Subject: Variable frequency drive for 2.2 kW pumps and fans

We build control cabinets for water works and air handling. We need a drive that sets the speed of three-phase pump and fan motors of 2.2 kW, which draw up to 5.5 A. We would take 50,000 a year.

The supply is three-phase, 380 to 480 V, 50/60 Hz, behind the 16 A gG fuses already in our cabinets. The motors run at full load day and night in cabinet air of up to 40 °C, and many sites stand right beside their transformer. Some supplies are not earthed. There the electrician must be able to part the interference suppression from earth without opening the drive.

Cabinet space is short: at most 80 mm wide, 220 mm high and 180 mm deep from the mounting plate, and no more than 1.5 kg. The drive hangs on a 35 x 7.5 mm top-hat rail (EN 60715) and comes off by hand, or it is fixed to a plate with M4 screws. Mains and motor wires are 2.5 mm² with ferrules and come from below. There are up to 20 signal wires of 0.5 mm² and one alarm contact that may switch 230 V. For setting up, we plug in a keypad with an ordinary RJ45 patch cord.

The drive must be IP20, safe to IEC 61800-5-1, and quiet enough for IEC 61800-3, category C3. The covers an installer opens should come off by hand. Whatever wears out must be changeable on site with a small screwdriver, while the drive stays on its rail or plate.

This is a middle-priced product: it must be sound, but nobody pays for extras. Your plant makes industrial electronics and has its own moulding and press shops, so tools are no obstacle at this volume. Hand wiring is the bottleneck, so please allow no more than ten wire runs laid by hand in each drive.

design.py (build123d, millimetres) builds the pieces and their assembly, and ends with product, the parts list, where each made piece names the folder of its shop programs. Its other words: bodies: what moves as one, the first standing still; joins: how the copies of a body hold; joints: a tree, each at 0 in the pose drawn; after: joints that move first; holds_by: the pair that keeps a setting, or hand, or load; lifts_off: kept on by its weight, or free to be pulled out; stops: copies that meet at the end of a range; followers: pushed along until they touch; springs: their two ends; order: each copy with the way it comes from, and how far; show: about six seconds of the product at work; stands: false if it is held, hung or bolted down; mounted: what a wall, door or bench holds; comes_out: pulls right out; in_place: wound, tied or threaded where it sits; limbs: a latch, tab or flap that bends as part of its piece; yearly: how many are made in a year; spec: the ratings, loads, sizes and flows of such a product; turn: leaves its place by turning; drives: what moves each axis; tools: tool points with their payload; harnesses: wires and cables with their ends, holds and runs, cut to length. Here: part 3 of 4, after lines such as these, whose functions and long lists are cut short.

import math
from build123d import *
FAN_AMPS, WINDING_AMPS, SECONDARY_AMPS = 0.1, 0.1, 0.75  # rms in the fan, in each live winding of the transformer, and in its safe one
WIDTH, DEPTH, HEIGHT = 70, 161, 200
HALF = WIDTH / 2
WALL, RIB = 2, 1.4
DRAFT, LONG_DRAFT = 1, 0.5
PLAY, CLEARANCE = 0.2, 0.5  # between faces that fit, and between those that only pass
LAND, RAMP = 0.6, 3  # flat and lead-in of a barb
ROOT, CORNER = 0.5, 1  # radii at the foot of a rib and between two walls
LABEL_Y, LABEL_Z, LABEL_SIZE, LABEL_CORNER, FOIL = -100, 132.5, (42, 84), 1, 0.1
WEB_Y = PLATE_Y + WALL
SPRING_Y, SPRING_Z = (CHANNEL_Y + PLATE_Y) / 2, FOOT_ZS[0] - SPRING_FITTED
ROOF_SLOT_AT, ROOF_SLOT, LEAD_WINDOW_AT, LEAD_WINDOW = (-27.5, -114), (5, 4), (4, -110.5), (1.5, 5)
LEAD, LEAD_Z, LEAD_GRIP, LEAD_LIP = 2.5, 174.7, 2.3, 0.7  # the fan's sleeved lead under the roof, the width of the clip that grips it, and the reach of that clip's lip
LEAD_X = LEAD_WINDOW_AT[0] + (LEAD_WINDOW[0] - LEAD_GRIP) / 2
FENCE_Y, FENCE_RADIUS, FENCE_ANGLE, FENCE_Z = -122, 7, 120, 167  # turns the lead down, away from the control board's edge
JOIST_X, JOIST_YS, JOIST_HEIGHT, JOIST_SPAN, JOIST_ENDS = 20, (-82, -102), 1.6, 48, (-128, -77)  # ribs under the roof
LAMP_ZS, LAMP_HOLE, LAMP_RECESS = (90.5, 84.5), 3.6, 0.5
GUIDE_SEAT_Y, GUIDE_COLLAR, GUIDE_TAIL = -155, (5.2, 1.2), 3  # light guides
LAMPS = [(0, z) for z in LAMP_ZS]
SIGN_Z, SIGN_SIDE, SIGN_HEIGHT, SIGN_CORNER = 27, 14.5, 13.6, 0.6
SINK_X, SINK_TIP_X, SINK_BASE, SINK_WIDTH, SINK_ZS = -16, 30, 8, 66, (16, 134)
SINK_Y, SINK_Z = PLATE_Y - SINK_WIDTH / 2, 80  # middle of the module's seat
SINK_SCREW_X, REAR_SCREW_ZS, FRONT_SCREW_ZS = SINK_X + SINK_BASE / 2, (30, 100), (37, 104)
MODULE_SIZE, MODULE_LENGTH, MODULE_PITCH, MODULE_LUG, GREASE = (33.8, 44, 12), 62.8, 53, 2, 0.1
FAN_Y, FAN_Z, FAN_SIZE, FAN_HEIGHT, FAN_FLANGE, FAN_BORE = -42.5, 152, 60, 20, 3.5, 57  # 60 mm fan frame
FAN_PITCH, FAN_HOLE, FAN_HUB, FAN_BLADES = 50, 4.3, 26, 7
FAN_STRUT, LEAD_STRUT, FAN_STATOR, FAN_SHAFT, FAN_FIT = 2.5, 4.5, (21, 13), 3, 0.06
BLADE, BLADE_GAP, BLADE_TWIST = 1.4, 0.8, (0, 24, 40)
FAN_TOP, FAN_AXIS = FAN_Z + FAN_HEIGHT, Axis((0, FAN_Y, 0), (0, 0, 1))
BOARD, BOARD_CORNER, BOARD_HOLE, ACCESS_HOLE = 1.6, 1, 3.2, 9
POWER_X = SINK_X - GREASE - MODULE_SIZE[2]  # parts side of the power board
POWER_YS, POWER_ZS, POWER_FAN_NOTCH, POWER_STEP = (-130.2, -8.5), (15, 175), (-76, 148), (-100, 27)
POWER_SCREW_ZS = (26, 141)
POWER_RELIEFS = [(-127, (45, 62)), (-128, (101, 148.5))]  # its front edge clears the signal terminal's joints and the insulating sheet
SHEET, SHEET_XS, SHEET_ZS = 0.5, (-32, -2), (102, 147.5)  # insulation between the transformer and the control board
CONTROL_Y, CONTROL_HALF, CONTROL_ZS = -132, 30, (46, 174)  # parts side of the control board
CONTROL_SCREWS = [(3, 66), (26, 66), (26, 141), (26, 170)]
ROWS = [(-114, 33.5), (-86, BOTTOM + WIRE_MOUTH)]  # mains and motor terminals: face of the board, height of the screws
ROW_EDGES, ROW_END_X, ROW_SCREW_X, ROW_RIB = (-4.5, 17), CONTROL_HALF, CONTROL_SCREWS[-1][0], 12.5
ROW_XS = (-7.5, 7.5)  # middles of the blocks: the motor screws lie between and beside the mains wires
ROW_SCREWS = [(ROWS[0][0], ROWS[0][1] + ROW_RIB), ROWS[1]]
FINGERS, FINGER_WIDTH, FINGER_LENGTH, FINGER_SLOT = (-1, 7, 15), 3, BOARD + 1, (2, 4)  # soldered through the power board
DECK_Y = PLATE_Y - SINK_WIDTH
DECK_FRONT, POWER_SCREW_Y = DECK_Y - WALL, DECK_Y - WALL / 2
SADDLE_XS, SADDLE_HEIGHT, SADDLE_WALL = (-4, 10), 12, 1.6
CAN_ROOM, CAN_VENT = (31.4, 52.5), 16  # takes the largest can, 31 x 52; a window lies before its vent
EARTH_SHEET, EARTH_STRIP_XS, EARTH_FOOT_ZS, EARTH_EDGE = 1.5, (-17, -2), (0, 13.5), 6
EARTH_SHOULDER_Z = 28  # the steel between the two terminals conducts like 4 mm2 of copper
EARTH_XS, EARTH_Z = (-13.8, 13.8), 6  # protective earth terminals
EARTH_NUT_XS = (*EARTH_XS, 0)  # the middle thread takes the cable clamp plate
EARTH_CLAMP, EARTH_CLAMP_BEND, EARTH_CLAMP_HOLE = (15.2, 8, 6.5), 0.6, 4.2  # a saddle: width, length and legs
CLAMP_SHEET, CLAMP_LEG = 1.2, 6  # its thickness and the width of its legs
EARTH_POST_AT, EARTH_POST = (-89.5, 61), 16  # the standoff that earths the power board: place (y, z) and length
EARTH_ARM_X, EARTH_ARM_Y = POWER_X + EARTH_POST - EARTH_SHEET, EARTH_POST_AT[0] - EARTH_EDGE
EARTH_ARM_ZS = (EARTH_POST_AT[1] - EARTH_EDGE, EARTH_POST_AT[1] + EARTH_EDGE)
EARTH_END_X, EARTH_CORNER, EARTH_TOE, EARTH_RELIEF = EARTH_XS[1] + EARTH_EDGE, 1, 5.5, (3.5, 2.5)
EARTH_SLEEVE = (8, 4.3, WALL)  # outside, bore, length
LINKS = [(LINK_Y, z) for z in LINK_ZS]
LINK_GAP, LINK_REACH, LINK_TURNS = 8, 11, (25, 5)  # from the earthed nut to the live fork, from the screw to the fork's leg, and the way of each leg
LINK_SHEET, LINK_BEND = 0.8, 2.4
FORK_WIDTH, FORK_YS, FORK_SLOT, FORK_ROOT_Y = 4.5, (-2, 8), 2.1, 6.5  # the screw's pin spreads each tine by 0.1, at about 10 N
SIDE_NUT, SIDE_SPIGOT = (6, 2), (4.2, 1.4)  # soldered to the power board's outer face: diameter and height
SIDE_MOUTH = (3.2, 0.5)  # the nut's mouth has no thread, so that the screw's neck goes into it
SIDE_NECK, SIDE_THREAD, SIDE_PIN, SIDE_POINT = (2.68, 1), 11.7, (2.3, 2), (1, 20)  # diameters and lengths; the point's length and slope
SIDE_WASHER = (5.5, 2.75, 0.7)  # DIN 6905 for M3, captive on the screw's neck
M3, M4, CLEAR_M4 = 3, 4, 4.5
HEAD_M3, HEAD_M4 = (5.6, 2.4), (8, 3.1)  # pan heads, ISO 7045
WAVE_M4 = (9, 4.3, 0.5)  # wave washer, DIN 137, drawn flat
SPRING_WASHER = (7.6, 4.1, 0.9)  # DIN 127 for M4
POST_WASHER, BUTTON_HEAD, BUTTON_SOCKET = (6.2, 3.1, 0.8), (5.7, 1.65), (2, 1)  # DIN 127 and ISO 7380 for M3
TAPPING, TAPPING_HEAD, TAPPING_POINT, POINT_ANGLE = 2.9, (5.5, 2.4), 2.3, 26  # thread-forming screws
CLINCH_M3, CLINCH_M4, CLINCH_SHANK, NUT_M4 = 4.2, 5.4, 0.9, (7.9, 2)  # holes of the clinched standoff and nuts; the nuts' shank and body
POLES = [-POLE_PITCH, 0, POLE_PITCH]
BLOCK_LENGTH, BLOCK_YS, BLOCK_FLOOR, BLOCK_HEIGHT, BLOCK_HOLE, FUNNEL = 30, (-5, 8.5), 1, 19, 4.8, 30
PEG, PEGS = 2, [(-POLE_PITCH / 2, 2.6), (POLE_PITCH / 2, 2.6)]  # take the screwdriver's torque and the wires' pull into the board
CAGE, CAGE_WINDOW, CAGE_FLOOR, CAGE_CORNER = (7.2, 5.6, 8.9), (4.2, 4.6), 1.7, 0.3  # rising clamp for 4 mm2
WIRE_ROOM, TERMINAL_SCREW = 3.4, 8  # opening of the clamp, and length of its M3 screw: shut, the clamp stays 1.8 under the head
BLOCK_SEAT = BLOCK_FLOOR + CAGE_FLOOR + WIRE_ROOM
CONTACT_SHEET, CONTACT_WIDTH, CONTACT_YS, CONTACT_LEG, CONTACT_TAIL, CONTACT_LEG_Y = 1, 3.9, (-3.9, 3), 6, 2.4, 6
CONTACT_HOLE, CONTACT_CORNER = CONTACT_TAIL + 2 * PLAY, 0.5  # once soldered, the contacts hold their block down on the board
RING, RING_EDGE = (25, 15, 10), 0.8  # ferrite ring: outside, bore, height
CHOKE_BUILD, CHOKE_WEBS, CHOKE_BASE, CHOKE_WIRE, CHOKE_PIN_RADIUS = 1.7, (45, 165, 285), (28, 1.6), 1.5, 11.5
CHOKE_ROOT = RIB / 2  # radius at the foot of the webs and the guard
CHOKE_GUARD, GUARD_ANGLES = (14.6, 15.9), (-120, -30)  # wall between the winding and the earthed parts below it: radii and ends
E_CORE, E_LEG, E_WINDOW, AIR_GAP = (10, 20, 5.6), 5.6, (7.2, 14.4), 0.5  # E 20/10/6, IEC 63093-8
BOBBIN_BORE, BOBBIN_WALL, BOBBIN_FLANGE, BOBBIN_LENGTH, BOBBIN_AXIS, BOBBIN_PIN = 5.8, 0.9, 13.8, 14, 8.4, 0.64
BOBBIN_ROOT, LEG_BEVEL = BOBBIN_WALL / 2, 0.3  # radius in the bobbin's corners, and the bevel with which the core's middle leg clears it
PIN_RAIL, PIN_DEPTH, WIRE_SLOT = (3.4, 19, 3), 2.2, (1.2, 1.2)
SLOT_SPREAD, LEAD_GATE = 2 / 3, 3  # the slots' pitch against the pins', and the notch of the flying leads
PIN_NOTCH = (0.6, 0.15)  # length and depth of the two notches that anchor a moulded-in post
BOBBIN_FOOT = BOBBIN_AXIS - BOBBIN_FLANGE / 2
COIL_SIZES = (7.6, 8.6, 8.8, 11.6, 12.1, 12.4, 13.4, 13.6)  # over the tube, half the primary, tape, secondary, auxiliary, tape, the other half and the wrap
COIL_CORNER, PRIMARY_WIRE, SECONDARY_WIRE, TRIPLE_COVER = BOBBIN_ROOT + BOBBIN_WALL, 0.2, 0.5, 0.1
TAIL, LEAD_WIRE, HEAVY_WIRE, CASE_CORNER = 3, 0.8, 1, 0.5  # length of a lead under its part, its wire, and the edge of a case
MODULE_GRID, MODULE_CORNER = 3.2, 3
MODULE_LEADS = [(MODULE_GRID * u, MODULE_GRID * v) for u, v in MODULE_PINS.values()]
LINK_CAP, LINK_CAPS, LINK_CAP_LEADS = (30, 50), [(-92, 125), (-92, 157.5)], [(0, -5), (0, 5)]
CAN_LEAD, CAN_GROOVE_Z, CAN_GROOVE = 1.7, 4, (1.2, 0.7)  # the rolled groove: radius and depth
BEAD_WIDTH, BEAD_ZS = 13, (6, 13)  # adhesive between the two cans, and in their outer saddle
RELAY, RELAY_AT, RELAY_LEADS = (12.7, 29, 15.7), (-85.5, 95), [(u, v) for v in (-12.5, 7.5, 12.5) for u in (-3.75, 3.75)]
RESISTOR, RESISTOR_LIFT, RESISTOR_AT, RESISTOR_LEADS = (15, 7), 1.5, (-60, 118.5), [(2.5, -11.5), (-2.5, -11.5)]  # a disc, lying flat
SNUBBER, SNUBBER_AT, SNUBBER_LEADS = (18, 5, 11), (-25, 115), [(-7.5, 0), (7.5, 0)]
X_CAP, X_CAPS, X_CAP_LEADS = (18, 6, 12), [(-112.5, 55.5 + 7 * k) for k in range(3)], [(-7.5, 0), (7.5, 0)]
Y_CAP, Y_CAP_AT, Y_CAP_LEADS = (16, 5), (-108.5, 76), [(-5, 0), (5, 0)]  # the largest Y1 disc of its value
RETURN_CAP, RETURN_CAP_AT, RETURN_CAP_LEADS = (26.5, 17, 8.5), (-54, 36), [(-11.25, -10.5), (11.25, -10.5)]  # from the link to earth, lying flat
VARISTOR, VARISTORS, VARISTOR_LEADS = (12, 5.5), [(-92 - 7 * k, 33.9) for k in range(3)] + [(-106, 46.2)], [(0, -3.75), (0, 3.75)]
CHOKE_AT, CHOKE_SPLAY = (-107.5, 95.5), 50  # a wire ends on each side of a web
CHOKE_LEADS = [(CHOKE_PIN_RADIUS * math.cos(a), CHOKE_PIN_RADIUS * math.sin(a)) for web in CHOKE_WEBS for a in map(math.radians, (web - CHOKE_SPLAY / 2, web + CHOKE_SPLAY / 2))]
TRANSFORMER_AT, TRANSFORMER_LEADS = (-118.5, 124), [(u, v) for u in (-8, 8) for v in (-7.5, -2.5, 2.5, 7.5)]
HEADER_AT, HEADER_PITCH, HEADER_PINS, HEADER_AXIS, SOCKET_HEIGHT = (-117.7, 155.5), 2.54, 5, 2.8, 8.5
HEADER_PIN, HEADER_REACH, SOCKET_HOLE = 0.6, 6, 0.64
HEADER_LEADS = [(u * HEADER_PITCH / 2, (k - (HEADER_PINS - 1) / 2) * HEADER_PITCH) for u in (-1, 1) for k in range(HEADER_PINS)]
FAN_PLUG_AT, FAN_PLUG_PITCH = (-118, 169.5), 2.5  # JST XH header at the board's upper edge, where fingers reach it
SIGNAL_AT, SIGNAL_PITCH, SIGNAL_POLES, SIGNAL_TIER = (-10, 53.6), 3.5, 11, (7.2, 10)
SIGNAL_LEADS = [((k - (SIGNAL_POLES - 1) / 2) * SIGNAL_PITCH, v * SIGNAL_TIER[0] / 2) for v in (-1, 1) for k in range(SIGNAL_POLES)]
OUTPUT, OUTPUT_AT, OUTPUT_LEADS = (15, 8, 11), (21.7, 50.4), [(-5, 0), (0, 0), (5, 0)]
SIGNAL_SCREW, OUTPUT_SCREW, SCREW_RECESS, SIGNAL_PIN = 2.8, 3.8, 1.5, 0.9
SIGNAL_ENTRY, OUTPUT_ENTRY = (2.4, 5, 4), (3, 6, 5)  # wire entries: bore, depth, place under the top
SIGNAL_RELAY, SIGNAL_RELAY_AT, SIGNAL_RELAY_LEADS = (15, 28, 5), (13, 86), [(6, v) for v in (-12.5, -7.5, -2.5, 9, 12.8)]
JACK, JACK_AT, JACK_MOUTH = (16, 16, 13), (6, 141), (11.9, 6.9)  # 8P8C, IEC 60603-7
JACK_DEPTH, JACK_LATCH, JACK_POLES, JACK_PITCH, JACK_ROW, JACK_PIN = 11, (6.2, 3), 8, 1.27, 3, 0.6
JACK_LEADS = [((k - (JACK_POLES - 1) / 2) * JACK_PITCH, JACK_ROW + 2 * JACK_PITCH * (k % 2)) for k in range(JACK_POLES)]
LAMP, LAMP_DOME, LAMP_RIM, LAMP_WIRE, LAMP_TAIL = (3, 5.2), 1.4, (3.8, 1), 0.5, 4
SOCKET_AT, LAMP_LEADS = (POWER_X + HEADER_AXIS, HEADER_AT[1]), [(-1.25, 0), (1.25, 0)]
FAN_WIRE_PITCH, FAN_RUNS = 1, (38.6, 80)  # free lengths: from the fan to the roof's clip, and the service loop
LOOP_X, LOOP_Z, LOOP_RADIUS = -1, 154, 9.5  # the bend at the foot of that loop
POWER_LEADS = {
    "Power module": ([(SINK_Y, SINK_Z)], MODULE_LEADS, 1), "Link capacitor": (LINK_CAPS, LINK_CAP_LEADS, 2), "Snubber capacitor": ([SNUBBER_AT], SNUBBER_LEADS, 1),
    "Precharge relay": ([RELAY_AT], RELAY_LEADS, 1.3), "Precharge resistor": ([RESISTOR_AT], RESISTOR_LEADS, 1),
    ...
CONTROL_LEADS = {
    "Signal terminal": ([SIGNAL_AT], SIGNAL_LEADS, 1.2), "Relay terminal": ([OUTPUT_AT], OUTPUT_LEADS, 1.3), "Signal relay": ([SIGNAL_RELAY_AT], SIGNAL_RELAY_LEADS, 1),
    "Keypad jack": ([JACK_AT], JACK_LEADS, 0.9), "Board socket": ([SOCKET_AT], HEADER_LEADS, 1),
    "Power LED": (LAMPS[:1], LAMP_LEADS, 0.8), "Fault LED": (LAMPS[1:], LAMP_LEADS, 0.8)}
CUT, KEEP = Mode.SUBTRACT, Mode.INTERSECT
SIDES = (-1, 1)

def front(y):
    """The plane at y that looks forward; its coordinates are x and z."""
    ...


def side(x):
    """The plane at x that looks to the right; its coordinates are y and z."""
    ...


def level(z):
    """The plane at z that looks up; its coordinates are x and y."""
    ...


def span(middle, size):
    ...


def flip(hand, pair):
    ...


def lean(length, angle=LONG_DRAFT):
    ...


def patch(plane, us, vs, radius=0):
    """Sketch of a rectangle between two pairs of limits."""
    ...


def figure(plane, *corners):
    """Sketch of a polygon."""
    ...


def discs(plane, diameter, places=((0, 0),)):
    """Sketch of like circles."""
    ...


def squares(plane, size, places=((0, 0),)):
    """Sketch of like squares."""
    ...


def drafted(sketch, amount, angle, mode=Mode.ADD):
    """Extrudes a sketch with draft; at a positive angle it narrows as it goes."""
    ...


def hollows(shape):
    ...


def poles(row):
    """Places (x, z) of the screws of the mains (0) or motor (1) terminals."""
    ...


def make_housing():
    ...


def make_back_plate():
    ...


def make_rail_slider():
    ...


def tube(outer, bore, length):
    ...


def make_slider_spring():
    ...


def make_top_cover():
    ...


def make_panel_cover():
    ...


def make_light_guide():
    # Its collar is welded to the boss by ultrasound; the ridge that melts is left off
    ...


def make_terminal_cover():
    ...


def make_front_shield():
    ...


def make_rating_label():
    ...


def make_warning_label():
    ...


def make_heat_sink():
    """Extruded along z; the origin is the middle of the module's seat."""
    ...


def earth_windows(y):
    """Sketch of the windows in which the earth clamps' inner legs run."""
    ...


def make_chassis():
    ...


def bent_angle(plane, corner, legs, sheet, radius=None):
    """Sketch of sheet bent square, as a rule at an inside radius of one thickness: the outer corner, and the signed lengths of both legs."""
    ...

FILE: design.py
def make_earth_plate():
    (left, right), (low, high), (arm_low, arm_high) = EARTH_STRIP_XS, EARTH_FOOT_ZS, EARTH_ARM_ZS
    relief_x, relief_z = EARTH_ARM_X + EARTH_RELIEF[0], arm_low - EARTH_RELIEF[1]
    with BuildPart() as plate:
        # Arm for the power board's standoff, strip and terminal foot
        extrude(bent_angle(level(arm_low), (EARTH_ARM_X, DECK_FRONT), (right - EARTH_ARM_X, EARTH_ARM_Y - DECK_FRONT), EARTH_SHEET), arm_high - arm_low)
        with BuildSketch(front(DECK_FRONT)) as strip:
            Polygon((-EARTH_END_X, low), (EARTH_END_X, low), (EARTH_END_X, EARTH_SHOULDER_Z), (right, EARTH_SHOULDER_Z), (right, arm_low), (relief_x, arm_low),
                    (relief_x, relief_z), (left, relief_z), (left, high), (-EARTH_END_X, high), align=None)
            fillet(strip.vertices().filter_by_position(Axis.Y, high - PLAY, EARTH_SHOULDER_Z + PLAY), EARTH_CORNER)
            fillet(strip.vertices().group_by(Axis.Y)[0], EARTH_TOE)
        extrude(amount=EARTH_SHEET)
        extrude(earth_windows(DECK_FRONT), EARTH_SHEET, mode=CUT)
        extrude(discs(front(DECK_FRONT), CLINCH_M4, [(x, EARTH_Z) for x in EARTH_NUT_XS]), EARTH_SHEET, mode=CUT)
        extrude(discs(front(DECK_FRONT), CLEAR_M4, [(SINK_SCREW_X, FRONT_SCREW_ZS[0])]), EARTH_SHEET, mode=CUT)
        extrude(discs(side(EARTH_ARM_X), CLINCH_M3, [EARTH_POST_AT]), EARTH_SHEET, mode=CUT)
    return plate.part


def make_earth_clamp():
    """A saddle for a conductor of up to 10 mm2 on each side of its screw. Its legs reach past the earth plate: they fence the wires in and keep it from turning."""
    width, length, leg = EARTH_CLAMP
    with BuildPart() as clamp:
        for hand in SIDES:
            extrude(bent_angle(Plane.XZ, (hand * width / 2, CLAMP_SHEET), (-hand * width / 2, -leg - CLAMP_SHEET), CLAMP_SHEET, EARTH_CLAMP_BEND), CLAMP_LEG / 2, both=True)
        extrude(patch(level(0), span(0, width - 2 * (CLAMP_SHEET + EARTH_CLAMP_BEND + PLAY)), span(0, length)), CLAMP_SHEET)
        extrude(discs(level(0), EARTH_CLAMP_HOLE), CLAMP_SHEET, mode=CUT)
    return clamp.part


def contact_leg(start, reach, height, width, sheet=CONTACT_SHEET, radius=None):
    """The rear of a contact: it runs back at a height over its board, bends down to it and ends in a solder tail."""
    top, back = height + sheet, reach + sheet / 2
    with BuildPart() as leg:
        extrude(bent_angle(side(0), (back, top), (start - back, -top), sheet, radius), width / 2, both=True)
        extrude(patch(level(0), span(0, CONTACT_TAIL), span(reach, sheet)), -TAIL)
    return leg.part


def make_link_contact():
    """Live end of an earthing link: a sprung fork that grips the pin of the side screw, whose axis is z. It is drawn unspread."""
    with BuildPart() as contact:
        extrude(patch(level(LINK_GAP), span(0, FORK_WIDTH), FORK_YS, CONTACT_CORNER), LINK_SHEET)
        add(contact_leg(0, LINK_REACH, LINK_GAP, FORK_WIDTH, LINK_SHEET, LINK_BEND))
        with BuildSketch(level(LINK_GAP)):
            SlotCenterPoint((0, 0), (0, FORK_ROOT_Y), FORK_SLOT)
        extrude(amount=LINK_SHEET, mode=CUT)
    return contact.part


def make_side_screw():
    """Earthing screw; its head bears on z = 0. It runs in an earthed nut, and its pin has drawn back into that nut before its thread lets go."""
    (neck, run_out), (diameter, length), (point, slope) = SIDE_NECK, SIDE_PIN, SIDE_POINT
    with BuildPart() as screw:
        add(pan_screw(neck, run_out, *HEAD_M3))
        extrude(discs(level(-run_out), M3), run_out - SIDE_THREAD)
        extrude(discs(level(-SIDE_THREAD), diameter), -length)
        drafted(discs(level(-SIDE_THREAD - length), diameter), -point, slope)
    return screw.part


def make_terminal_block():
    """Three-pole block for rising clamps; it stands on its board at z = 0, the wires come from -y and the clamps go in from +y."""
    wall_y, throat_y, wire_z = -CAGE[1] / 2 - PLAY, CONTACT_YS[0] - PLAY / 2, BLOCK_FLOOR + CAGE_FLOOR
    ceiling, half = BLOCK_SEAT + CONTACT_SHEET + TERMINAL_SCREW + HEAD_M3[1] + PLAY, (CONTACT_WIDTH + PLAY) / 2
    entry = [(half, wire_z), (half, BLOCK_SEAT - RIB), (half - LAND - PLAY, BLOCK_SEAT)]
    with BuildPart() as block:
        drafted(patch(level(0), span(0, BLOCK_LENGTH), BLOCK_YS), BLOCK_HEIGHT, LONG_DRAFT)
        drafted(discs(level(0), PEG - PLAY / 2, PEGS), -BOARD, DRAFT)
        for x in POLES:
            # Pocket; its roof keeps the screw in, so that undoing it drives the clamp open
            drafted(patch(front(wall_y), span(x, CAGE[0] + 2 * PLAY), (BLOCK_FLOOR, ceiling), CAGE_CORNER), wall_y - BLOCK_YS[1], -LONG_DRAFT, mode=CUT)
            extrude(discs(level(ceiling), BLOCK_HOLE, [(x, 0)]), WALL, mode=CUT)
            drafted(patch(front(CONTACT_LEG_Y - (CONTACT_SHEET + PLAY) / 2), span(x, CONTACT_TAIL + PLAY), (-1, WALL)), -2 * WALL, -LONG_DRAFT, mode=CUT)
            # Wire funnel; the contact's tip lies on its two upper corners
            throat = figure(front(throat_y), *[(x + u, z) for u, z in entry], *[(x - u, z) for u, z in entry[::-1]])
            extrude(throat, throat_y - wall_y, mode=CUT)
            drafted(throat, throat_y - BLOCK_YS[0], -FUNNEL, mode=CUT)
            extrude(patch(front(throat_y), span(x, 2 * half), (BLOCK_SEAT, BLOCK_SEAT + CONTACT_SHEET + PLAY)), throat_y - wall_y, mode=CUT)
    return block.part


def make_terminal_contact():
    """Its tongue passes through the clamp, which its shoulders keep in place; its leg stops the wire and stands on the block's floor."""
    with BuildPart() as contact:
        extrude(patch(level(BLOCK_SEAT), span(0, CONTACT_WIDTH), CONTACT_YS), CONTACT_SHEET)
        add(contact_leg(CONTACT_YS[1], CONTACT_LEG_Y, BLOCK_SEAT, CONTACT_LEG))
        for hand in SIDES:
            extrude(patch(level(0), flip(hand, (CONTACT_TAIL / 2, CONTACT_LEG)), span(CONTACT_LEG_Y, WALL)), BLOCK_FLOOR, mode=CUT)
    return contact.part


def cage_sketches():
    """Outline and window of the wire clamp, in its middle plane."""
    (width, _, height), (clear, opening) = CAGE, CAGE_WINDOW
    return patch(Plane.XZ, span(0, width), (0, height), ROOT), patch(Plane.XZ, span(0, clear), (CAGE_FLOOR, CAGE_FLOOR + opening), CAGE_CORNER)


def make_wire_clamp():
    """Rising clamp: its screw stands on the contact and draws the wire up against the contact's underside."""
    (outline, window), (_, length, height) = cage_sketches(), CAGE
    with BuildPart() as clamp:
        extrude(outline, length / 2, both=True)
        extrude(window, length / 2, both=True, mode=CUT)
        extrude(discs(level(height), M3), -height / 2, mode=CUT)
    return clamp.part


def spread(places, leads):
    return [(u + du, v + dv) for u, v in places for du, dv in leads]


def make_power_board():
    """Its x and y are the drive's y and z."""
    (fore, rear), (low, high) = POWER_YS, POWER_ZS
    (notch_y, notch_z), (step_y, step_z) = POWER_FAN_NOTCH, POWER_STEP
    with BuildPart() as board:
        with BuildSketch() as outline:
            Polygon((rear, low), (rear, notch_z), (notch_y, notch_z), (notch_y, high), (fore, high), (fore, step_z), (step_y, step_z), (step_y, low), align=None)
            for y, zs in POWER_RELIEFS:
                add(patch(Plane.XY, (-DEPTH, y), zs), mode=CUT)
            fillet(outline.vertices(), BOARD_CORNER)
            # Slots for the terminal boards' fingers
            with Locations(*[(y + BOARD / 2, z + finger) for y, z in ROWS for finger in FINGERS]):
                SlotOverall(*FINGER_SLOT[::-1], rotation=90, mode=CUT)
        extrude(amount=BOARD)
        extrude(discs(level(0), BOARD_HOLE, [(POWER_SCREW_Y, z) for z in POWER_SCREW_ZS]), BOARD, mode=CUT)
        # A screwdriver reaches the module's screws through the board
        extrude(discs(level(0), ACCESS_HOLE, [(SINK_Y, z) for z in span(SINK_Z, MODULE_PITCH)]), BOARD, mode=CUT)
        for places, leads, hole in POWER_LEADS.values():
            extrude(discs(level(0), hole, spread(places, leads)), BOARD, mode=CUT)
    return board.part


def make_control_board():
    """Its x and y are the drive's x and z."""
    with BuildPart() as board:
        extrude(patch(level(0), (-CONTROL_HALF, CONTROL_HALF), CONTROL_ZS, BOARD_CORNER), BOARD)
        extrude(discs(level(0), BOARD_HOLE, CONTROL_SCREWS), BOARD, mode=CUT)
        for places, leads, hole in CONTROL_LEADS.values():
            extrude(discs(level(0), hole, spread(places, leads)), BOARD, mode=CUT)
    return board.part


def make_insulating_sheet():
    """Stuck on the control board's back. The transformer's core counts as live, and the sheet reaches over 9 beyond it all round."""
    with BuildPart() as sheet:
        extrude(patch(level(0), SHEET_XS, SHEET_ZS, BOARD_CORNER), SHEET)
    return sheet.part


def row_board(row):
    """Board of the mains (0) or motor (1) terminals; its x is the drive's, and the screws lie at y = 0."""
    with BuildPart() as board:
        with BuildSketch():
            add(patch(level(0), (POWER_X, ROW_END_X), ROW_EDGES))
            with Locations(*[(POWER_X, finger) for finger in FINGERS]):
                Rectangle(FINGER_LENGTH, FINGER_WIDTH, align=(Align.MAX, Align.CENTER))
        extrude(amount=BOARD)
        extrude(discs(level(0), BOARD_HOLE, [(ROW_SCREW_X, 0), (ROW_SCREW_X, ROW_RIB)]), BOARD, mode=CUT)
        extrude(discs(level(0), CONTACT_HOLE, [(x, CONTACT_LEG_Y) for x, _ in poles(row)]), BOARD, mode=CUT)
        extrude(discs(level(0), PEG, spread([(ROW_XS[row], 0)], PEGS)), BOARD, mode=CUT)
    return board.part


def make_terminal_board():
    return row_board(0)


def make_motor_terminal_board():
    return row_board(1)


def make_choke_core():
    with BuildPart() as core:
        revolve(patch(Plane.XZ, (RING[1] / 2, RING[0] / 2), (0, RING[2]), RING_EDGE), Axis.Z)
    return core.part


def make_choke_winding():
    # The room of three phases, each seven turns of 1.5 mm wire on its own third of the ring
    inner, outer = RING[1] / 2, RING[0] / 2
    with BuildPart() as winding:
        with BuildSketch(Plane.XZ):
            with Locations(((inner + outer) / 2, RING[2] / 2)):
                RectangleRounded(outer - inner + 2 * CHOKE_BUILD, RING[2] + 2 * CHOKE_BUILD, CHOKE_BUILD)
                RectangleRounded(outer - inner, RING[2], RING_EDGE, mode=CUT)
        revolve(axis=Axis.Z)
        for angle in CHOKE_WEBS:
            extrude(patch(level(-CHOKE_BUILD).rotated((0, 0, angle)), (0, inner - CLEARANCE), span(0, RIB + PLAY)), RING[2] + 2 * CHOKE_BUILD, mode=CUT)
            extrude(patch(level(RING[2] - 1).rotated((0, 0, angle)), (0, RING[0]), span(0, RIB + PLAY)), 2 * CHOKE_BUILD, mode=CUT)
            extrude(patch(level(-CHOKE_BUILD).rotated((0, 0, angle)), (0, inner + PLAY), span(0, RIB + 2 * CHOKE_ROOT)), CHOKE_ROOT, mode=CUT)
        # The six wire ends pass through the base and are tinned for the board
        extrude(discs(level(-CHOKE_BUILD), CHOKE_WIRE, CHOKE_LEADS), -CHOKE_BASE[1] - TAIL)
    return winding.part


def make_choke_base():
    diameter, thickness = CHOKE_BASE
    with BuildPart() as base:
        drafted(discs(level(0), diameter), thickness, DRAFT)
        extrude(discs(level(0), CHOKE_WIRE + PLAY, CHOKE_LEADS), thickness, mode=CUT)
        # Three webs part the phases inside the ring
        with BuildSketch(level(thickness), mode=Mode.PRIVATE) as webs:
            add([patch(Plane.XY.rotated((0, 0, angle)), (0, RING[1] / 2 - CLEARANCE - PLAY), span(0, RIB)) for angle in CHOKE_WEBS])
            fillet(webs.vertices().sort_by_distance((0, 0, 0))[:len(CHOKE_WEBS)], CORNER)
        drafted(webs.sketch, RING[2] + 2 * CHOKE_BUILD, LONG_DRAFT)
        fillet(hollows(base), CHOKE_ROOT)
        # A guard parts the winding from the Y capacitor and the link contact
        (inner, outer), (first, last), top = CHOKE_GUARD, GUARD_ANGLES, thickness + RING[2] + 2 * CHOKE_BUILD
        root, ease = diameter / 2 - CORNER, lean(top)
        section = [(root, 0), (outer, 0), (outer - ease, top), (inner + ease, top), (inner, thickness), (root, thickness)]
        with BuildPart() as guard:
            revolve(figure(Plane.XZ.rotated((0, 0, first)), *section), Axis.Z, last - first)
            draft([face for face in guard.faces().filter_by(GeomType.PLANE) if abs(face.normal_at().Z) < 0.5], level(0), DRAFT)
            fillet(hollows(guard), CHOKE_ROOT)
    return base.part


def pin(size, height, buried):
    """A square post, notched in the middle of what is buried in the plastic."""
    length, depth = PIN_NOTCH
    with BuildPart() as part:
        extrude(squares(level(-TAIL), size), TAIL + height)
        for hand in SIDES:
            extrude(patch(front(0), flip(hand, (size / 2 - depth, size)), span(height - buried / 2, length)), size, both=True, mode=CUT)
    return part.part


def make_bobbin_pin():
    return pin(BOBBIN_PIN, BOBBIN_FOOT + PIN_DEPTH, PIN_DEPTH)


def make_transformer_core():
    """One E half; its legs end at x = 0."""
    length, width, thickness = E_CORE
    with BuildPart() as core:
        extrude(patch(level(0), (0, length), span(0, width)), thickness / 2, both=True)
        for hand in SIDES:
            extrude(patch(level(0), (0, E_WINDOW[0]), flip(hand, (E_LEG / 2, E_WINDOW[1] / 2))), thickness, both=True, mode=CUT)
        # The middle leg's edges clear the corners of the bobbin's bore
        chamfer(core.edges().filter_by(Axis.X).filter_by_position(Axis.Y, -E_LEG, E_LEG), LEG_BEVEL)
        # Half of the flyback's air gap
        extrude(patch(level(0), (0, AIR_GAP / 2), span(0, E_LEG)), thickness, both=True, mode=CUT)
    return core.part


def make_transformer_bobbin():
    """Its axis is x; the board lies below it."""
    end, rim = BOBBIN_LENGTH / 2, BOBBIN_FLANGE / 2
    cheek, (rail_width, rail_length, rail_height) = end - BOBBIN_WALL, PIN_RAIL
    with BuildPart() as bobbin:
        extrude(patch(side(0), span(0, COIL_SIZES[0]), span(0, COIL_SIZES[0]), COIL_CORNER), end - PLAY, both=True)
        for hand in SIDES:
            for way in SIDES:
                drafted(patch(level(0), flip(hand, (cheek, end)), span(0, BOBBIN_FLANGE)), way * rim, LONG_DRAFT)
        fillet(hollows(bobbin), BOBBIN_ROOT)
        for hand in SIDES:
            drafted(patch(side(0), span(0, BOBBIN_BORE), span(0, BOBBIN_BORE), BOBBIN_ROOT), hand * end, -LONG_DRAFT, mode=CUT)
            # Pin rail on two feet; the front pins only anchor it
            rail_xs = flip(hand, (cheek + PLAY, cheek + rail_width))
            extrude(patch(level(-rim), rail_xs, span(0, rail_length)), rail_height)
            for y in span(0, rail_length - BOBBIN_WALL):
                extrude(patch(level(-rim), rail_xs, span(y, BOBBIN_WALL)), -BOBBIN_FOOT)
        # Each live wire comes down a slot of its own and runs under the rear rail to its pin; the safe ones leave through the front flange's crown
        for _, v in TRANSFORMER_LEADS[4:]:
            extrude(patch(level(-rim), (cheek, cheek + WIRE_SLOT[0]), span(v * SLOT_SPREAD, WIRE_SLOT[1])), rail_height, mode=CUT)
        extrude(patch(level(rim), span(-cheek, 2 * WALL), span(0, LEAD_GATE)), COIL_SIZES[2] / 2 - rim, mode=CUT)
        with Locations(*[(*at, -BOBBIN_AXIS) for at in TRANSFORMER_LEADS]):
            add(make_bobbin_pin(), mode=CUT)
    return bobbin.part


def coil(layer):
    # The room of one layer of wire or tape on the bobbin
    inner, outer = COIL_SIZES[layer:layer + 2]
    with BuildPart() as part:
        with BuildSketch(Plane.YZ):
            RectangleRounded(outer, outer, COIL_CORNER + (outer - COIL_SIZES[0]) / 2)
            RectangleRounded(inner, inner, COIL_CORNER + (inner - COIL_SIZES[0]) / 2, mode=CUT)
        extrude(amount=BOBBIN_LENGTH / 2 - BOBBIN_WALL, both=True)
        if layer == 0:
            fillet([edge for end in part.faces().filter_by(Axis.X) for edge in end.inner_wires().edges()], BOBBIN_ROOT)
    return part.part


def make_primary_winding():
    return coil(0)


def make_inner_tape():
    return coil(1)


def make_secondary_winding():
    return coil(2)


def make_auxiliary_winding():
    return coil(3)


def make_barrier_tape():
    return coil(4)


def make_outer_primary_winding():
    return coil(5)


def make_outer_tape():
    return coil(6)




def pan_screw(thread, length, head, height, point=0):
    """Cross-recessed pan head screw: the head bears on z = 0."""
    with BuildPart() as screw:
        extrude(discs(level(0), head), height)
        fillet(screw.edges().sort_by(Axis.Z)[-1], height / 2)
        extrude(discs(level(0), thread), point - length)
        if point:
            drafted(discs(level(point - length), thread), -point, POINT_ANGLE)
        for angle in (0, 90):
            extrude(patch(level(height).rotated((0, 0, angle)), span(0, head / 2), span(0, head / 8)), -height / 2, mode=CUT)
    return screw.part


def make_sink_screw():
    return pan_screw(M4, 10, *HEAD_M4)


def make_bonding_screw():
    return pan_screw(M4, 12, *HEAD_M4)


def make_terminal_screw():
    return pan_screw(M3, TERMINAL_SCREW, *HEAD_M3)


def make_post_screw():
    """Its low head passes under the housing's wall."""
    (head, height), (flats, depth) = BUTTON_HEAD, BUTTON_SOCKET
    with BuildPart() as screw:
        extrude(discs(level(0), head), height)
        fillet(screw.edges().sort_by(Axis.Z)[-1], height - PLAY)
        extrude(discs(level(0), M3), -8)
        with BuildSketch(level(height)):
            RegularPolygon(flats / 2, 6, major_radius=False)
        extrude(amount=-depth, mode=CUT)
    return screw.part


def make_board_screw():
    return pan_screw(TAPPING, 9.5, *TAPPING_HEAD, point=TAPPING_POINT)


def spigot_nut(thread, shank, length, body, height):
    with BuildPart() as nut:
        extrude(discs(level(0), body), height)
        extrude(discs(level(0), shank), -length)
        Hole(thread / 2)
    return nut.part


def make_earth_nut():
    return spigot_nut(M4, CLINCH_M4, CLINCH_SHANK, *NUT_M4)


def make_side_nut():
    with BuildPart() as nut:
        add(spigot_nut(M3, *SIDE_SPIGOT, *SIDE_NUT))
        extrude(discs(level(SIDE_NUT[1]), SIDE_MOUTH[0]), -SIDE_MOUTH[1], mode=CUT)
    return nut.part


def make_earth_post():
    return tube(CLINCH_M3, M3, EARTH_POST)


def split_ring(outer, bore, thickness):
    """A spring washer, pressed flat."""
    with BuildPart() as washer:
        add(tube(outer, bore, thickness))
        extrude(patch(level(0), span(0, 2 * PLAY), (0, outer)), thickness, mode=CUT)
    return washer.part


def make_spring_washer():
    return split_ring(*SPRING_WASHER)


def make_side_washer():
    return split_ring(*SIDE_WASHER)


def make_post_washer():
    return split_ring(*POST_WASHER)


def make_sink_washer():
    return tube(*WAVE_M4)


def make_earth_sleeve():
    return tube(*EARTH_SLEEVE)

def make_fan_frame():
    with BuildPart() as frame:
        for z in (0, FAN_HEIGHT - FAN_FLANGE):
            with BuildSketch(level(z)):
                RectangleRounded(FAN_SIZE, FAN_SIZE, WALL)
                with GridLocations(FAN_PITCH, FAN_PITCH, 2, 2):
                    Circle(FAN_HOLE / 2, mode=CUT)
            extrude(amount=FAN_FLANGE)
        extrude(discs(level(0), FAN_SIZE - 2 * PLAY), FAN_HEIGHT)
        extrude(discs(level(0), FAN_BORE), FAN_HEIGHT, mode=CUT)
        # Struts, motor plate and stator on the outlet side; the wide strut carries the leads out to the flange
        with BuildSketch(level(FAN_HEIGHT)):
            Circle(FAN_HUB / 2)
            for angle in range(0, 360, 90):
                add(patch(Plane.XY.rotated((0, 0, angle)), span(LEAD_X, FAN_STRUT if angle else LEAD_STRUT), (-FAN_BORE / 2 - CLEARANCE, 0)))
        extrude(amount=-WALL)
        extrude(discs(level(FAN_HEIGHT - WALL), FAN_STATOR[0]), -FAN_STATOR[1])
        extrude(discs(level(0), FAN_SHAFT), FAN_HEIGHT - WALL, mode=CUT)
    return frame.part


def make_fan_rotor():
    low, high, stator_z = WALL, FAN_HEIGHT - WALL - 2 * CLEARANCE, FAN_HEIGHT - WALL - FAN_STATOR[1]
    with BuildPart() as blade:
        loft([patch(level(z).rotated((0, 0, -angle)), (FAN_HUB / 2 - 1, FAN_BORE / 2 - BLADE_GAP), span(0, BLADE))
              for z, angle in zip((low, (low + high) / 2, high), BLADE_TWIST)])
    with BuildPart() as rotor:
        extrude(discs(level(low - CLEARANCE), FAN_HUB), high - low + 2 * CLEARANCE)
        with PolarLocations(0, FAN_BLADES):
            add(blade.part)
        extrude(discs(level(stator_z - PLAY), FAN_STATOR[0] + 2 * CLEARANCE), FAN_HEIGHT, mode=CUT)
        extrude(discs(level(low), FAN_SHAFT - FAN_FIT), high - low)
    return rotor.part


def boxed(size, leads, wire=LEAD_WIRE):
    """A boxed part that stands on its board at z = 0."""
    with BuildPart() as part:
        extrude(patch(level(0), span(0, size[0]), span(0, size[1]), CASE_CORNER), size[2])
        extrude(discs(level(0), wire, leads), -TAIL)
    return part.part


def disc_part(plane, size, leads):
    """A dipped disc that stands on two leads."""
    diameter, thickness = size
    with BuildPart() as part:
        extrude(discs(plane, diameter, [(0, diameter / 2 + 1)]), thickness / 2, both=True)
        fillet(part.edges().filter_by(GeomType.CIRCLE), thickness / 3)
        extrude(discs(level(-TAIL), LEAD_WIRE, leads), TAIL + diameter / 2 + 1)
    return part.part


def module_base(z):
    """Sketch of the module's base plate with its two fixing lugs."""
    with BuildSketch(level(z)) as sketch:
        RectangleRounded(*MODULE_SIZE[:2], CASE_CORNER)
        RectangleRounded(MODULE_SIZE[0] / 2, MODULE_LENGTH, MODULE_CORNER)
        with GridLocations(0, MODULE_PITCH, 1, 2):
            Circle(CLEAR_M4 / 2, mode=CUT)
    return sketch.sketch


def make_power_module():
    with BuildPart() as module:
        add(boxed(MODULE_SIZE, MODULE_LEADS))
        extrude(module_base(MODULE_SIZE[2]), -MODULE_LUG)
    return module.part


def make_thermal_grease():
    with BuildPart() as film:
        extrude(module_base(0), GREASE)
    return film.part


def make_link_capacitor():
    (diameter, height), (radius, depth) = LINK_CAP, CAN_GROOVE
    with BuildPart() as can:
        extrude(discs(level(0), diameter), height)
        fillet(can.edges().filter_by(GeomType.CIRCLE), CORNER)
        with Locations((0, 0, CAN_GROOVE_Z)):
            Torus(diameter / 2 + radius - depth, radius, mode=CUT)
        extrude(discs(level(0), CAN_LEAD, LINK_CAP_LEADS), -TAIL)
    return can.part


def make_capacitor_bead():
    """Adhesive that ties the two link capacitors together."""
    pitch = LINK_CAPS[1][1] - LINK_CAPS[0][1]
    with BuildPart() as bead:
        extrude(patch(front(0), span(0, BEAD_WIDTH), BEAD_ZS, BEAD_WIDTH / 4), pitch / 2, both=True)
        extrude(discs(level(0), LINK_CAP[0], [(0, v) for v in span(0, pitch)]), LINK_CAP[1], mode=CUT)
    return bead.part


def make_saddle_bead():
    """Adhesive that beds a link capacitor in its outer saddle."""
    with BuildPart() as bead:
        add(tube(CAN_ROOM[0], LINK_CAP[0], SADDLE_WALL))
        extrude(patch(level(0), (0, CAN_ROOM[0]), span(0, 2 * BEAD_WIDTH)), SADDLE_WALL, mode=KEEP)
    return bead.part


def make_precharge_relay():
    return boxed(RELAY, RELAY_LEADS, HEAVY_WIRE)


def bent_leads(leads, height):
    """The wires of a part that lies flat: they leave it at a height and bend down to the board."""
    with BuildPart() as wires:
        for x, y in leads:
            with BuildLine(side(x)) as wire:
                FilletPolyline((y, -TAIL), (y, height), (0, height), radius=2 * LEAD_WIRE)
            sweep(discs(level(-TAIL), LEAD_WIRE, [(x, y)]), wire.wire())
    return wires.part


def make_precharge_resistor():
    """A dipped ceramic PTC disc, held off the board by its leads."""
    diameter, thickness = RESISTOR
    with BuildPart() as resistor:
        extrude(discs(level(RESISTOR_LIFT), diameter), thickness)
        fillet(resistor.edges().filter_by(GeomType.CIRCLE), thickness / 3)
        add(bent_leads(RESISTOR_LEADS, RESISTOR_LIFT + thickness / 2))
    return resistor.part


def make_snubber_capacitor():
    return boxed(SNUBBER, SNUBBER_LEADS)


def make_x_capacitor():
    return boxed(X_CAP, X_CAP_LEADS)


def make_y_capacitor():
    return disc_part(Plane.XZ, Y_CAP, Y_CAP_LEADS)


def make_link_y_capacitor():
    """A boxed film capacitor that lies flat, its leads bent down."""
    width, length, height = RETURN_CAP
    with BuildPart() as capacitor:
        extrude(patch(level(0), span(0, width), span(0, length), CASE_CORNER), height)
        add(bent_leads(RETURN_CAP_LEADS, height / 2))
    return capacitor.part


def make_varistor():
    return disc_part(Plane.YZ, VARISTOR, VARISTOR_LEADS)


def make_board_header():
    """Right-angle pin header; its pins point to -x."""
    face = CONTROL_Y + BOARD + SOCKET_HEIGHT - HEADER_AT[0]
    with BuildPart() as header:
        extrude(patch(level(0), (face, face + HEADER_PITCH), span(0, HEADER_PINS * HEADER_PITCH)), HEADER_AXIS + HEADER_PITCH)
        for u, v in HEADER_LEADS:
            corner = (u + HEADER_PIN / 2, HEADER_AXIS + u + HEADER_PIN / 2)
            extrude(bent_angle(front(v), corner, (face - HEADER_REACH - corner[0], -TAIL - corner[1]), HEADER_PIN), HEADER_PIN / 2, both=True)
    return header.part


def make_board_socket():
    with BuildPart() as socket:
        add(boxed((2 * HEADER_PITCH, HEADER_PINS * HEADER_PITCH, SOCKET_HEIGHT), HEADER_LEADS))
        extrude(squares(level(SOCKET_HEIGHT), SOCKET_HOLE, HEADER_LEADS), -HEADER_REACH - CLEARANCE, mode=CUT)
    return socket.part


def make_signal_terminal():
    """Two tiers of screw terminals; the wires come from -y."""
    (depth, height), (bore, reach, drop) = SIGNAL_TIER, SIGNAL_ENTRY
    xs = [x for x, _ in SIGNAL_LEADS[:SIGNAL_POLES]]
    with BuildPart() as block:
        extrude(figure(side(0), (-depth, 0), (depth, 0), (depth, 2 * height), (0, 2 * height), (0, height), (-depth, height)), SIGNAL_POLES * SIGNAL_PITCH / 2, both=True)
        for tier in (0, 1):
            top, face = (tier + 1) * height, (tier - 1) * depth
            extrude(discs(level(top), SIGNAL_SCREW, [(x, face + depth / 2) for x in xs]), -SCREW_RECESS, mode=CUT)
            extrude(discs(front(face), bore, [(x, top - drop) for x in xs]), -reach, mode=CUT)
        extrude(discs(level(0), SIGNAL_PIN, SIGNAL_LEADS), -TAIL)
    return block.part


def make_relay_terminal():
    (_, depth, height), (bore, reach, drop) = OUTPUT, OUTPUT_ENTRY
    with BuildPart() as block:
        add(boxed(OUTPUT, OUTPUT_LEADS, HEAVY_WIRE))
        extrude(discs(level(height), OUTPUT_SCREW, OUTPUT_LEADS), -SCREW_RECESS, mode=CUT)
        extrude(discs(front(-depth / 2), bore, [(x, height - drop) for x, _ in OUTPUT_LEADS]), -reach, mode=CUT)
    return block.part


def make_signal_relay():
    return boxed(SIGNAL_RELAY, SIGNAL_RELAY_LEADS)


def make_keypad_jack():
    (width, height), (latch_width, drop) = JACK_MOUTH, JACK_LATCH
    with BuildPart() as jack:
        add(boxed(JACK, JACK_LEADS, JACK_PIN))
        extrude(patch(level(JACK[2]), span(0, width), span(drop / 2, height)), -JACK_DEPTH, mode=CUT)
        extrude(patch(level(JACK[2]), span(0, latch_width), span(-drop / 2, height)), -JACK_DEPTH, mode=CUT)
    return jack.part


def make_lamp():
    with BuildPart() as lamp:
        extrude(discs(level(0), LAMP[0]), LAMP[1])
        fillet(lamp.edges().sort_by(Axis.Z)[-1], LAMP_DOME)
        extrude(discs(level(0), LAMP_RIM[0]), LAMP_RIM[1])
        extrude(discs(level(0), LAMP_WIRE, LAMP_LEADS), -LAMP_TAIL)
    return lamp.part


def forward(x, y, z):
    """A place at which the piece's z points forward and its y up."""
    return Location((x, y, z), (90, 0, 0))


def backward(x, y, z):
    return Location((x, y, z), (-90, 0, 0))


def rightward(x, y, z):
    """A place at which the piece's z points to the right and its y up."""
    return Location((x, y, z), (90, 90, 0))


def leftward(x, y, z):
    return Location((x, y, z), (90, -90, 0))


def on_power(at, lift=0):
    return rightward(POWER_X + lift, *at)


def on_control(at):
    return forward(at[0], CONTROL_Y, at[1])


if __name__ == "__main__":
    sink_screw, terminal_screw, side_screw, board_screw = make_sink_screw(), make_terminal_screw(), make_side_screw(), make_board_screw()
    earth_nut, side_nut, earth_clamp, wire_clamp = make_earth_nut(), make_side_nut(), make_earth_clamp(), make_wire_clamp()
    link_contact, terminal_block, terminal_contact = make_link_contact(), make_terminal_block(), make_terminal_contact()
    link_capacitor, saddle_bead, x_capacitor, varistor = make_link_capacitor(), make_saddle_bead(), make_x_capacitor(), make_varistor()
    transformer_core, bobbin_pin = make_transformer_core(), make_bobbin_pin()
    light_guide, lamp, sink_washer, spring_washer = make_light_guide(), make_lamp(), make_sink_washer(), make_spring_washer()
    ring, transformer = on_power(CHOKE_AT, CHOKE_BASE[1] + CHOKE_BUILD), on_power(TRANSFORMER_AT, BOBBIN_AXIS)
    earth_face, lug_face, washer = DECK_FRONT - EARTH_SHEET, SINK_X - GREASE - MODULE_LUG, SPRING_WASHER[2]
    terminals = [(x, y, z) for row, (y, _) in enumerate(ROWS) for x, z in poles(row)]
    side_washer, board_face = make_side_washer(), POWER_X - BOARD
    earths = [(x, earth_face, EARTH_Z) for x in EARTH_XS]
    assembly = Compound(children=[
        Location() * make_back_plate(),  # Back plate-1
        Location() * make_rail_slider(),  # Rail slider-1
        Location((0, SPRING_Y, SPRING_Z)) * make_slider_spring(),  # Slider spring-1
        Location() * make_housing(),  # Housing-1
        Location() * make_top_cover(),  # Top cover-1
        Location() * make_panel_cover(),  # Panel cover-1
        *[forward(0, GUIDE_SEAT_Y, z) * light_guide for z in LAMP_ZS],  # Light guide
        Location() * make_terminal_cover(),  # Terminal cover-1
        Location() * make_front_shield(),  # Front shield-1
        leftward(2 * FOIL - HALF, LABEL_Y, LABEL_Z) * make_rating_label(),  # Rating label-1
        forward(0, -DEPTH, SIGN_Z) * make_warning_label(),  # Warning label-1
        Location((SINK_X, SINK_Y, SINK_Z)) * make_heat_sink(),  # Heat sink-1
        *[backward(SINK_SCREW_X, WEB_Y, z) * sink_washer for z in REAR_SCREW_ZS],  # Sink washer
        forward(SINK_SCREW_X, DECK_FRONT, FRONT_SCREW_ZS[1]) * sink_washer,  # Sink washer-3
        *[backward(SINK_SCREW_X, WEB_Y + WAVE_M4[2], z) * sink_screw for z in REAR_SCREW_ZS],  # Sink screw
        forward(SINK_SCREW_X, DECK_FRONT - WAVE_M4[2], FRONT_SCREW_ZS[1]) * sink_screw,  # Sink screw-3
        forward(SINK_SCREW_X, earth_face - washer, FRONT_SCREW_ZS[0]) * make_bonding_screw(),  # Bonding screw-1
        leftward(SINK_X, SINK_Y, SINK_Z) * make_thermal_grease(),  # Thermal grease-1
        on_power((SINK_Y, SINK_Z)) * make_power_module(),  # Power module-1
        *[leftward(lug_face - washer, SINK_Y, z) * sink_screw for z in span(SINK_Z, MODULE_PITCH)],  # Module screw
        Location() * make_chassis(),  # Chassis-1
        Location() * make_earth_plate(),  # Earth plate-1
        forward(SINK_SCREW_X, DECK_Y, FRONT_SCREW_ZS[0]) * make_earth_sleeve(),  # Earth sleeve-1
        *[backward(x, DECK_FRONT, EARTH_Z) * earth_nut for x in EARTH_NUT_XS],  # Earth nut
        *[forward(*at) * earth_clamp for at in earths],  # Earth clamp
        *[forward(x, y - CLAMP_SHEET - washer, z) * sink_screw for x, y, z in earths],  # Earth screw
        leftward(EARTH_ARM_X + EARTH_SHEET, *EARTH_POST_AT) * make_earth_post(),  # Earth post-1
        leftward(board_face, *EARTH_POST_AT) * make_post_washer(),  # Post washer-1
        leftward(board_face - POST_WASHER[2], *EARTH_POST_AT) * make_post_screw(),  # Post screw-1
        *[leftward(board_face, *at) * side_nut for at in LINKS],  # Side nut
        *[on_power(at) * Rot(0, 0, turn) * link_contact for at, turn in zip(LINKS, LINK_TURNS)],  # Link contact
        *[leftward(board_face - SIDE_NUT[1], *at) * side_washer for at in LINKS],  # Side washer
        *[leftward(board_face - SIDE_NUT[1] - SIDE_WASHER[2], *at) * side_screw for at in LINKS],  # Side screw
        Location((0, FAN_Y, FAN_Z)) * make_fan_frame(),  # Fan frame-1
        Location((0, FAN_Y, FAN_Z)) * make_fan_rotor(),  # Fan rotor-1
        rightward(board_face, 0, 0) * make_power_board(),  # Power board-1
        *[on_power(at) * link_capacitor for at in LINK_CAPS],  # Link capacitor
        on_power([sum(pair) / 2 for pair in zip(*LINK_CAPS)]) * make_capacitor_bead(),  # Capacitor bead-1
        *[rightward(SADDLE_XS[1] - SADDLE_WALL / 2, *at) * saddle_bead for at in LINK_CAPS],  # Saddle bead
        on_power(RELAY_AT) * make_precharge_relay(),  # Precharge relay-1
        on_power(RESISTOR_AT) * make_precharge_resistor(),  # Precharge resistor-1
        on_power(SNUBBER_AT) * make_snubber_capacitor(),  # Snubber capacitor-1
        *[on_power(at) * x_capacitor for at in X_CAPS],  # X capacitor
        on_power(Y_CAP_AT) * make_y_capacitor(),  # Y capacitor-1
        on_power(RETURN_CAP_AT) * make_link_y_capacitor(),  # Link Y capacitor-1
        *[on_power(at) * varistor for at in VARISTORS],  # Varistor
        on_power(HEADER_AT) * make_board_header(),  # Board header-1
        on_power(CHOKE_AT) * make_choke_base(),  # Choke base-1
        ring * make_choke_core(),  # Choke core-1
        ring * make_choke_winding(),  # Choke winding-1
        transformer * make_transformer_bobbin(),  # Transformer bobbin-1
        *[on_power(at) * bobbin_pin for at in spread([TRANSFORMER_AT], TRANSFORMER_LEADS)],  # Bobbin pin
        transformer * make_primary_winding(),  # Primary winding-1
        transformer * make_inner_tape(),  # Inner tape-1
        transformer * make_secondary_winding(),  # Secondary winding-1
        transformer * make_auxiliary_winding(),  # Auxiliary winding-1
        transformer * make_barrier_tape(),  # Barrier tape-1
        transformer * make_outer_primary_winding(),  # Outer primary winding-1
        transformer * make_outer_tape(),  # Outer tape-1
        *[transformer * Rot(0, 0, angle) * transformer_core for angle in (0, 180)],  # Transformer core
        forward(0, ROWS[0][0] + BOARD, ROWS[0][1]) * make_terminal_board(),  # Terminal board-1
        forward(0, ROWS[1][0] + BOARD, ROWS[1][1]) * make_motor_terminal_board(),  # Motor terminal board-1
        *[forward(x, y, z) * terminal_block for x, (y, z) in zip(ROW_XS, ROWS)],  # Terminal block
        *[forward(*at) * terminal_contact for at in terminals],  # Terminal contact
        *[forward(x, y - BLOCK_FLOOR, z) * wire_clamp for x, y, z in terminals],  # Wire clamp
        *[forward(x, y - BLOCK_SEAT - CONTACT_SHEET - TERMINAL_SCREW, z) * terminal_screw for x, y, z in terminals],  # Terminal screw
        *[forward(x, y - CLAMP_SHEET, z) * spring_washer for x, y, z in earths],  # Spring washer
        forward(SINK_SCREW_X, earth_face, FRONT_SCREW_ZS[0]) * spring_washer,  # Spring washer-3
        *[leftward(lug_face, SINK_Y, z) * spring_washer for z in span(SINK_Z, MODULE_PITCH)],  # Spring washer
        forward(0, CONTROL_Y + BOARD, 0) * make_control_board(),  # Control board-1
        forward(0, CONTROL_Y + BOARD + SHEET, 0) * make_insulating_sheet(),  # Insulating sheet-1
        backward(SOCKET_AT[0], CONTROL_Y + BOARD, SOCKET_AT[1]) * make_board_socket(),  # Board socket-1
        on_control(SIGNAL_AT) * make_signal_terminal(),  # Signal terminal-1
        on_control(OUTPUT_AT) * make_relay_terminal(),  # Relay terminal-1
        on_control(SIGNAL_RELAY_AT) * make_signal_relay(),  # Signal relay-1
        on_control(JACK_AT) * make_keypad_jack(),  # Keypad jack-1
        on_control(LAMPS[0]) * lamp,  # Power LED-1
        on_control(LAMPS[1]) * lamp,  # Fault LED-1
        *[leftward(board_face, POWER_SCREW_Y, z) * board_screw for z in POWER_SCREW_ZS],  # Board screw
        *[forward(ROW_SCREW_X, y, z) * board_screw for y, z in ROW_SCREWS],  # Board screw
        *[on_control(at) * board_screw for at in CONTROL_SCREWS],  # Board screw
    ])


def copies(name, *numbers):
    return [f"{name}-{n}" for n in numbers]


def every(name, count):
    return copies(name, *range(1, count + 1))


def made(folder, material, finish, **more):
    return {"folder": folder, "material": material, "finish": finish, **more}


def bought(name, material, finish, grams):
    return {"bought": name, "material": material, "finish": finish, "grams": grams}


def put(names, way, travel):
    return {"put": [names] if isinstance(names, str) else names, "from": way, "travel": travel}


def terminal_row(row):
    numbers = range(3 * row - 2, 3 * row + 1)
    clamps = [{"put": copies("Wire clamp", *numbers)}, put(copies("Terminal contact", *numbers), ABOVE, 10), put(copies("Terminal screw", *numbers), FORE, 10)]
    return [{"group": f"clamps {row}", "steps": clamps}, {"put": copies("Terminal block", row)}, put(f"@clamps {row}", ABOVE, 15), put(ROW_BOARDS[row - 1], AFT, 8)]


def fan_lead():
    """The fan's own lead: through the deck's notch, along the roof's duct to its clip, and round a hanging loop to the plug."""
    (ducted, slack), strut_z = FAN_RUNS, FAN_TOP - WALL / 2
    duct = [[LEAD_X, DECK_FRONT, strut_z], *[[LEAD_X, y, LEAD_Z] for y in JOIST_YS]]
    loop = [[LEAD_X, FENCE_Y + LEAD, FENCE_Z],
            *[[LOOP_X + LOOP_RADIUS * math.cos(a), FAN_PLUG_AT[0], LOOP_Z - LOOP_RADIUS * math.sin(a)] for a in map(math.radians, range(0, 181, 45))]]
    return {"name": "Fan", "after": "Fan frame-1",
            "ends": {"fan": {"on": "Fan frame-1", "by": "lead", "at": [LEAD_X, FAN_Y - FAN_SIZE / 2, strut_z], "out": FORE, "row": RIGHT, "pitch": FAN_WIRE_PITCH},
                     "plug": {"board": "Power board-1", "ref": "J11"}},
            "holds": {"clip": {"by": "Top cover-1", "at": [LEAD_X, LEAD_WINDOW_AT[1], LEAD_Z], "along": FORE}},
            "runs": [{"via": ["fan", ducted, *duct, "clip", slack, *loop, "plug"], "cover": "sleeve"}],
            "wires": [["+24V", "plug.1", "fan.1", "AWG26 XLPE red", FAN_AMPS], ["FAN", "plug.2", "fan.2", "AWG26 XLPE black", FAN_AMPS]]}
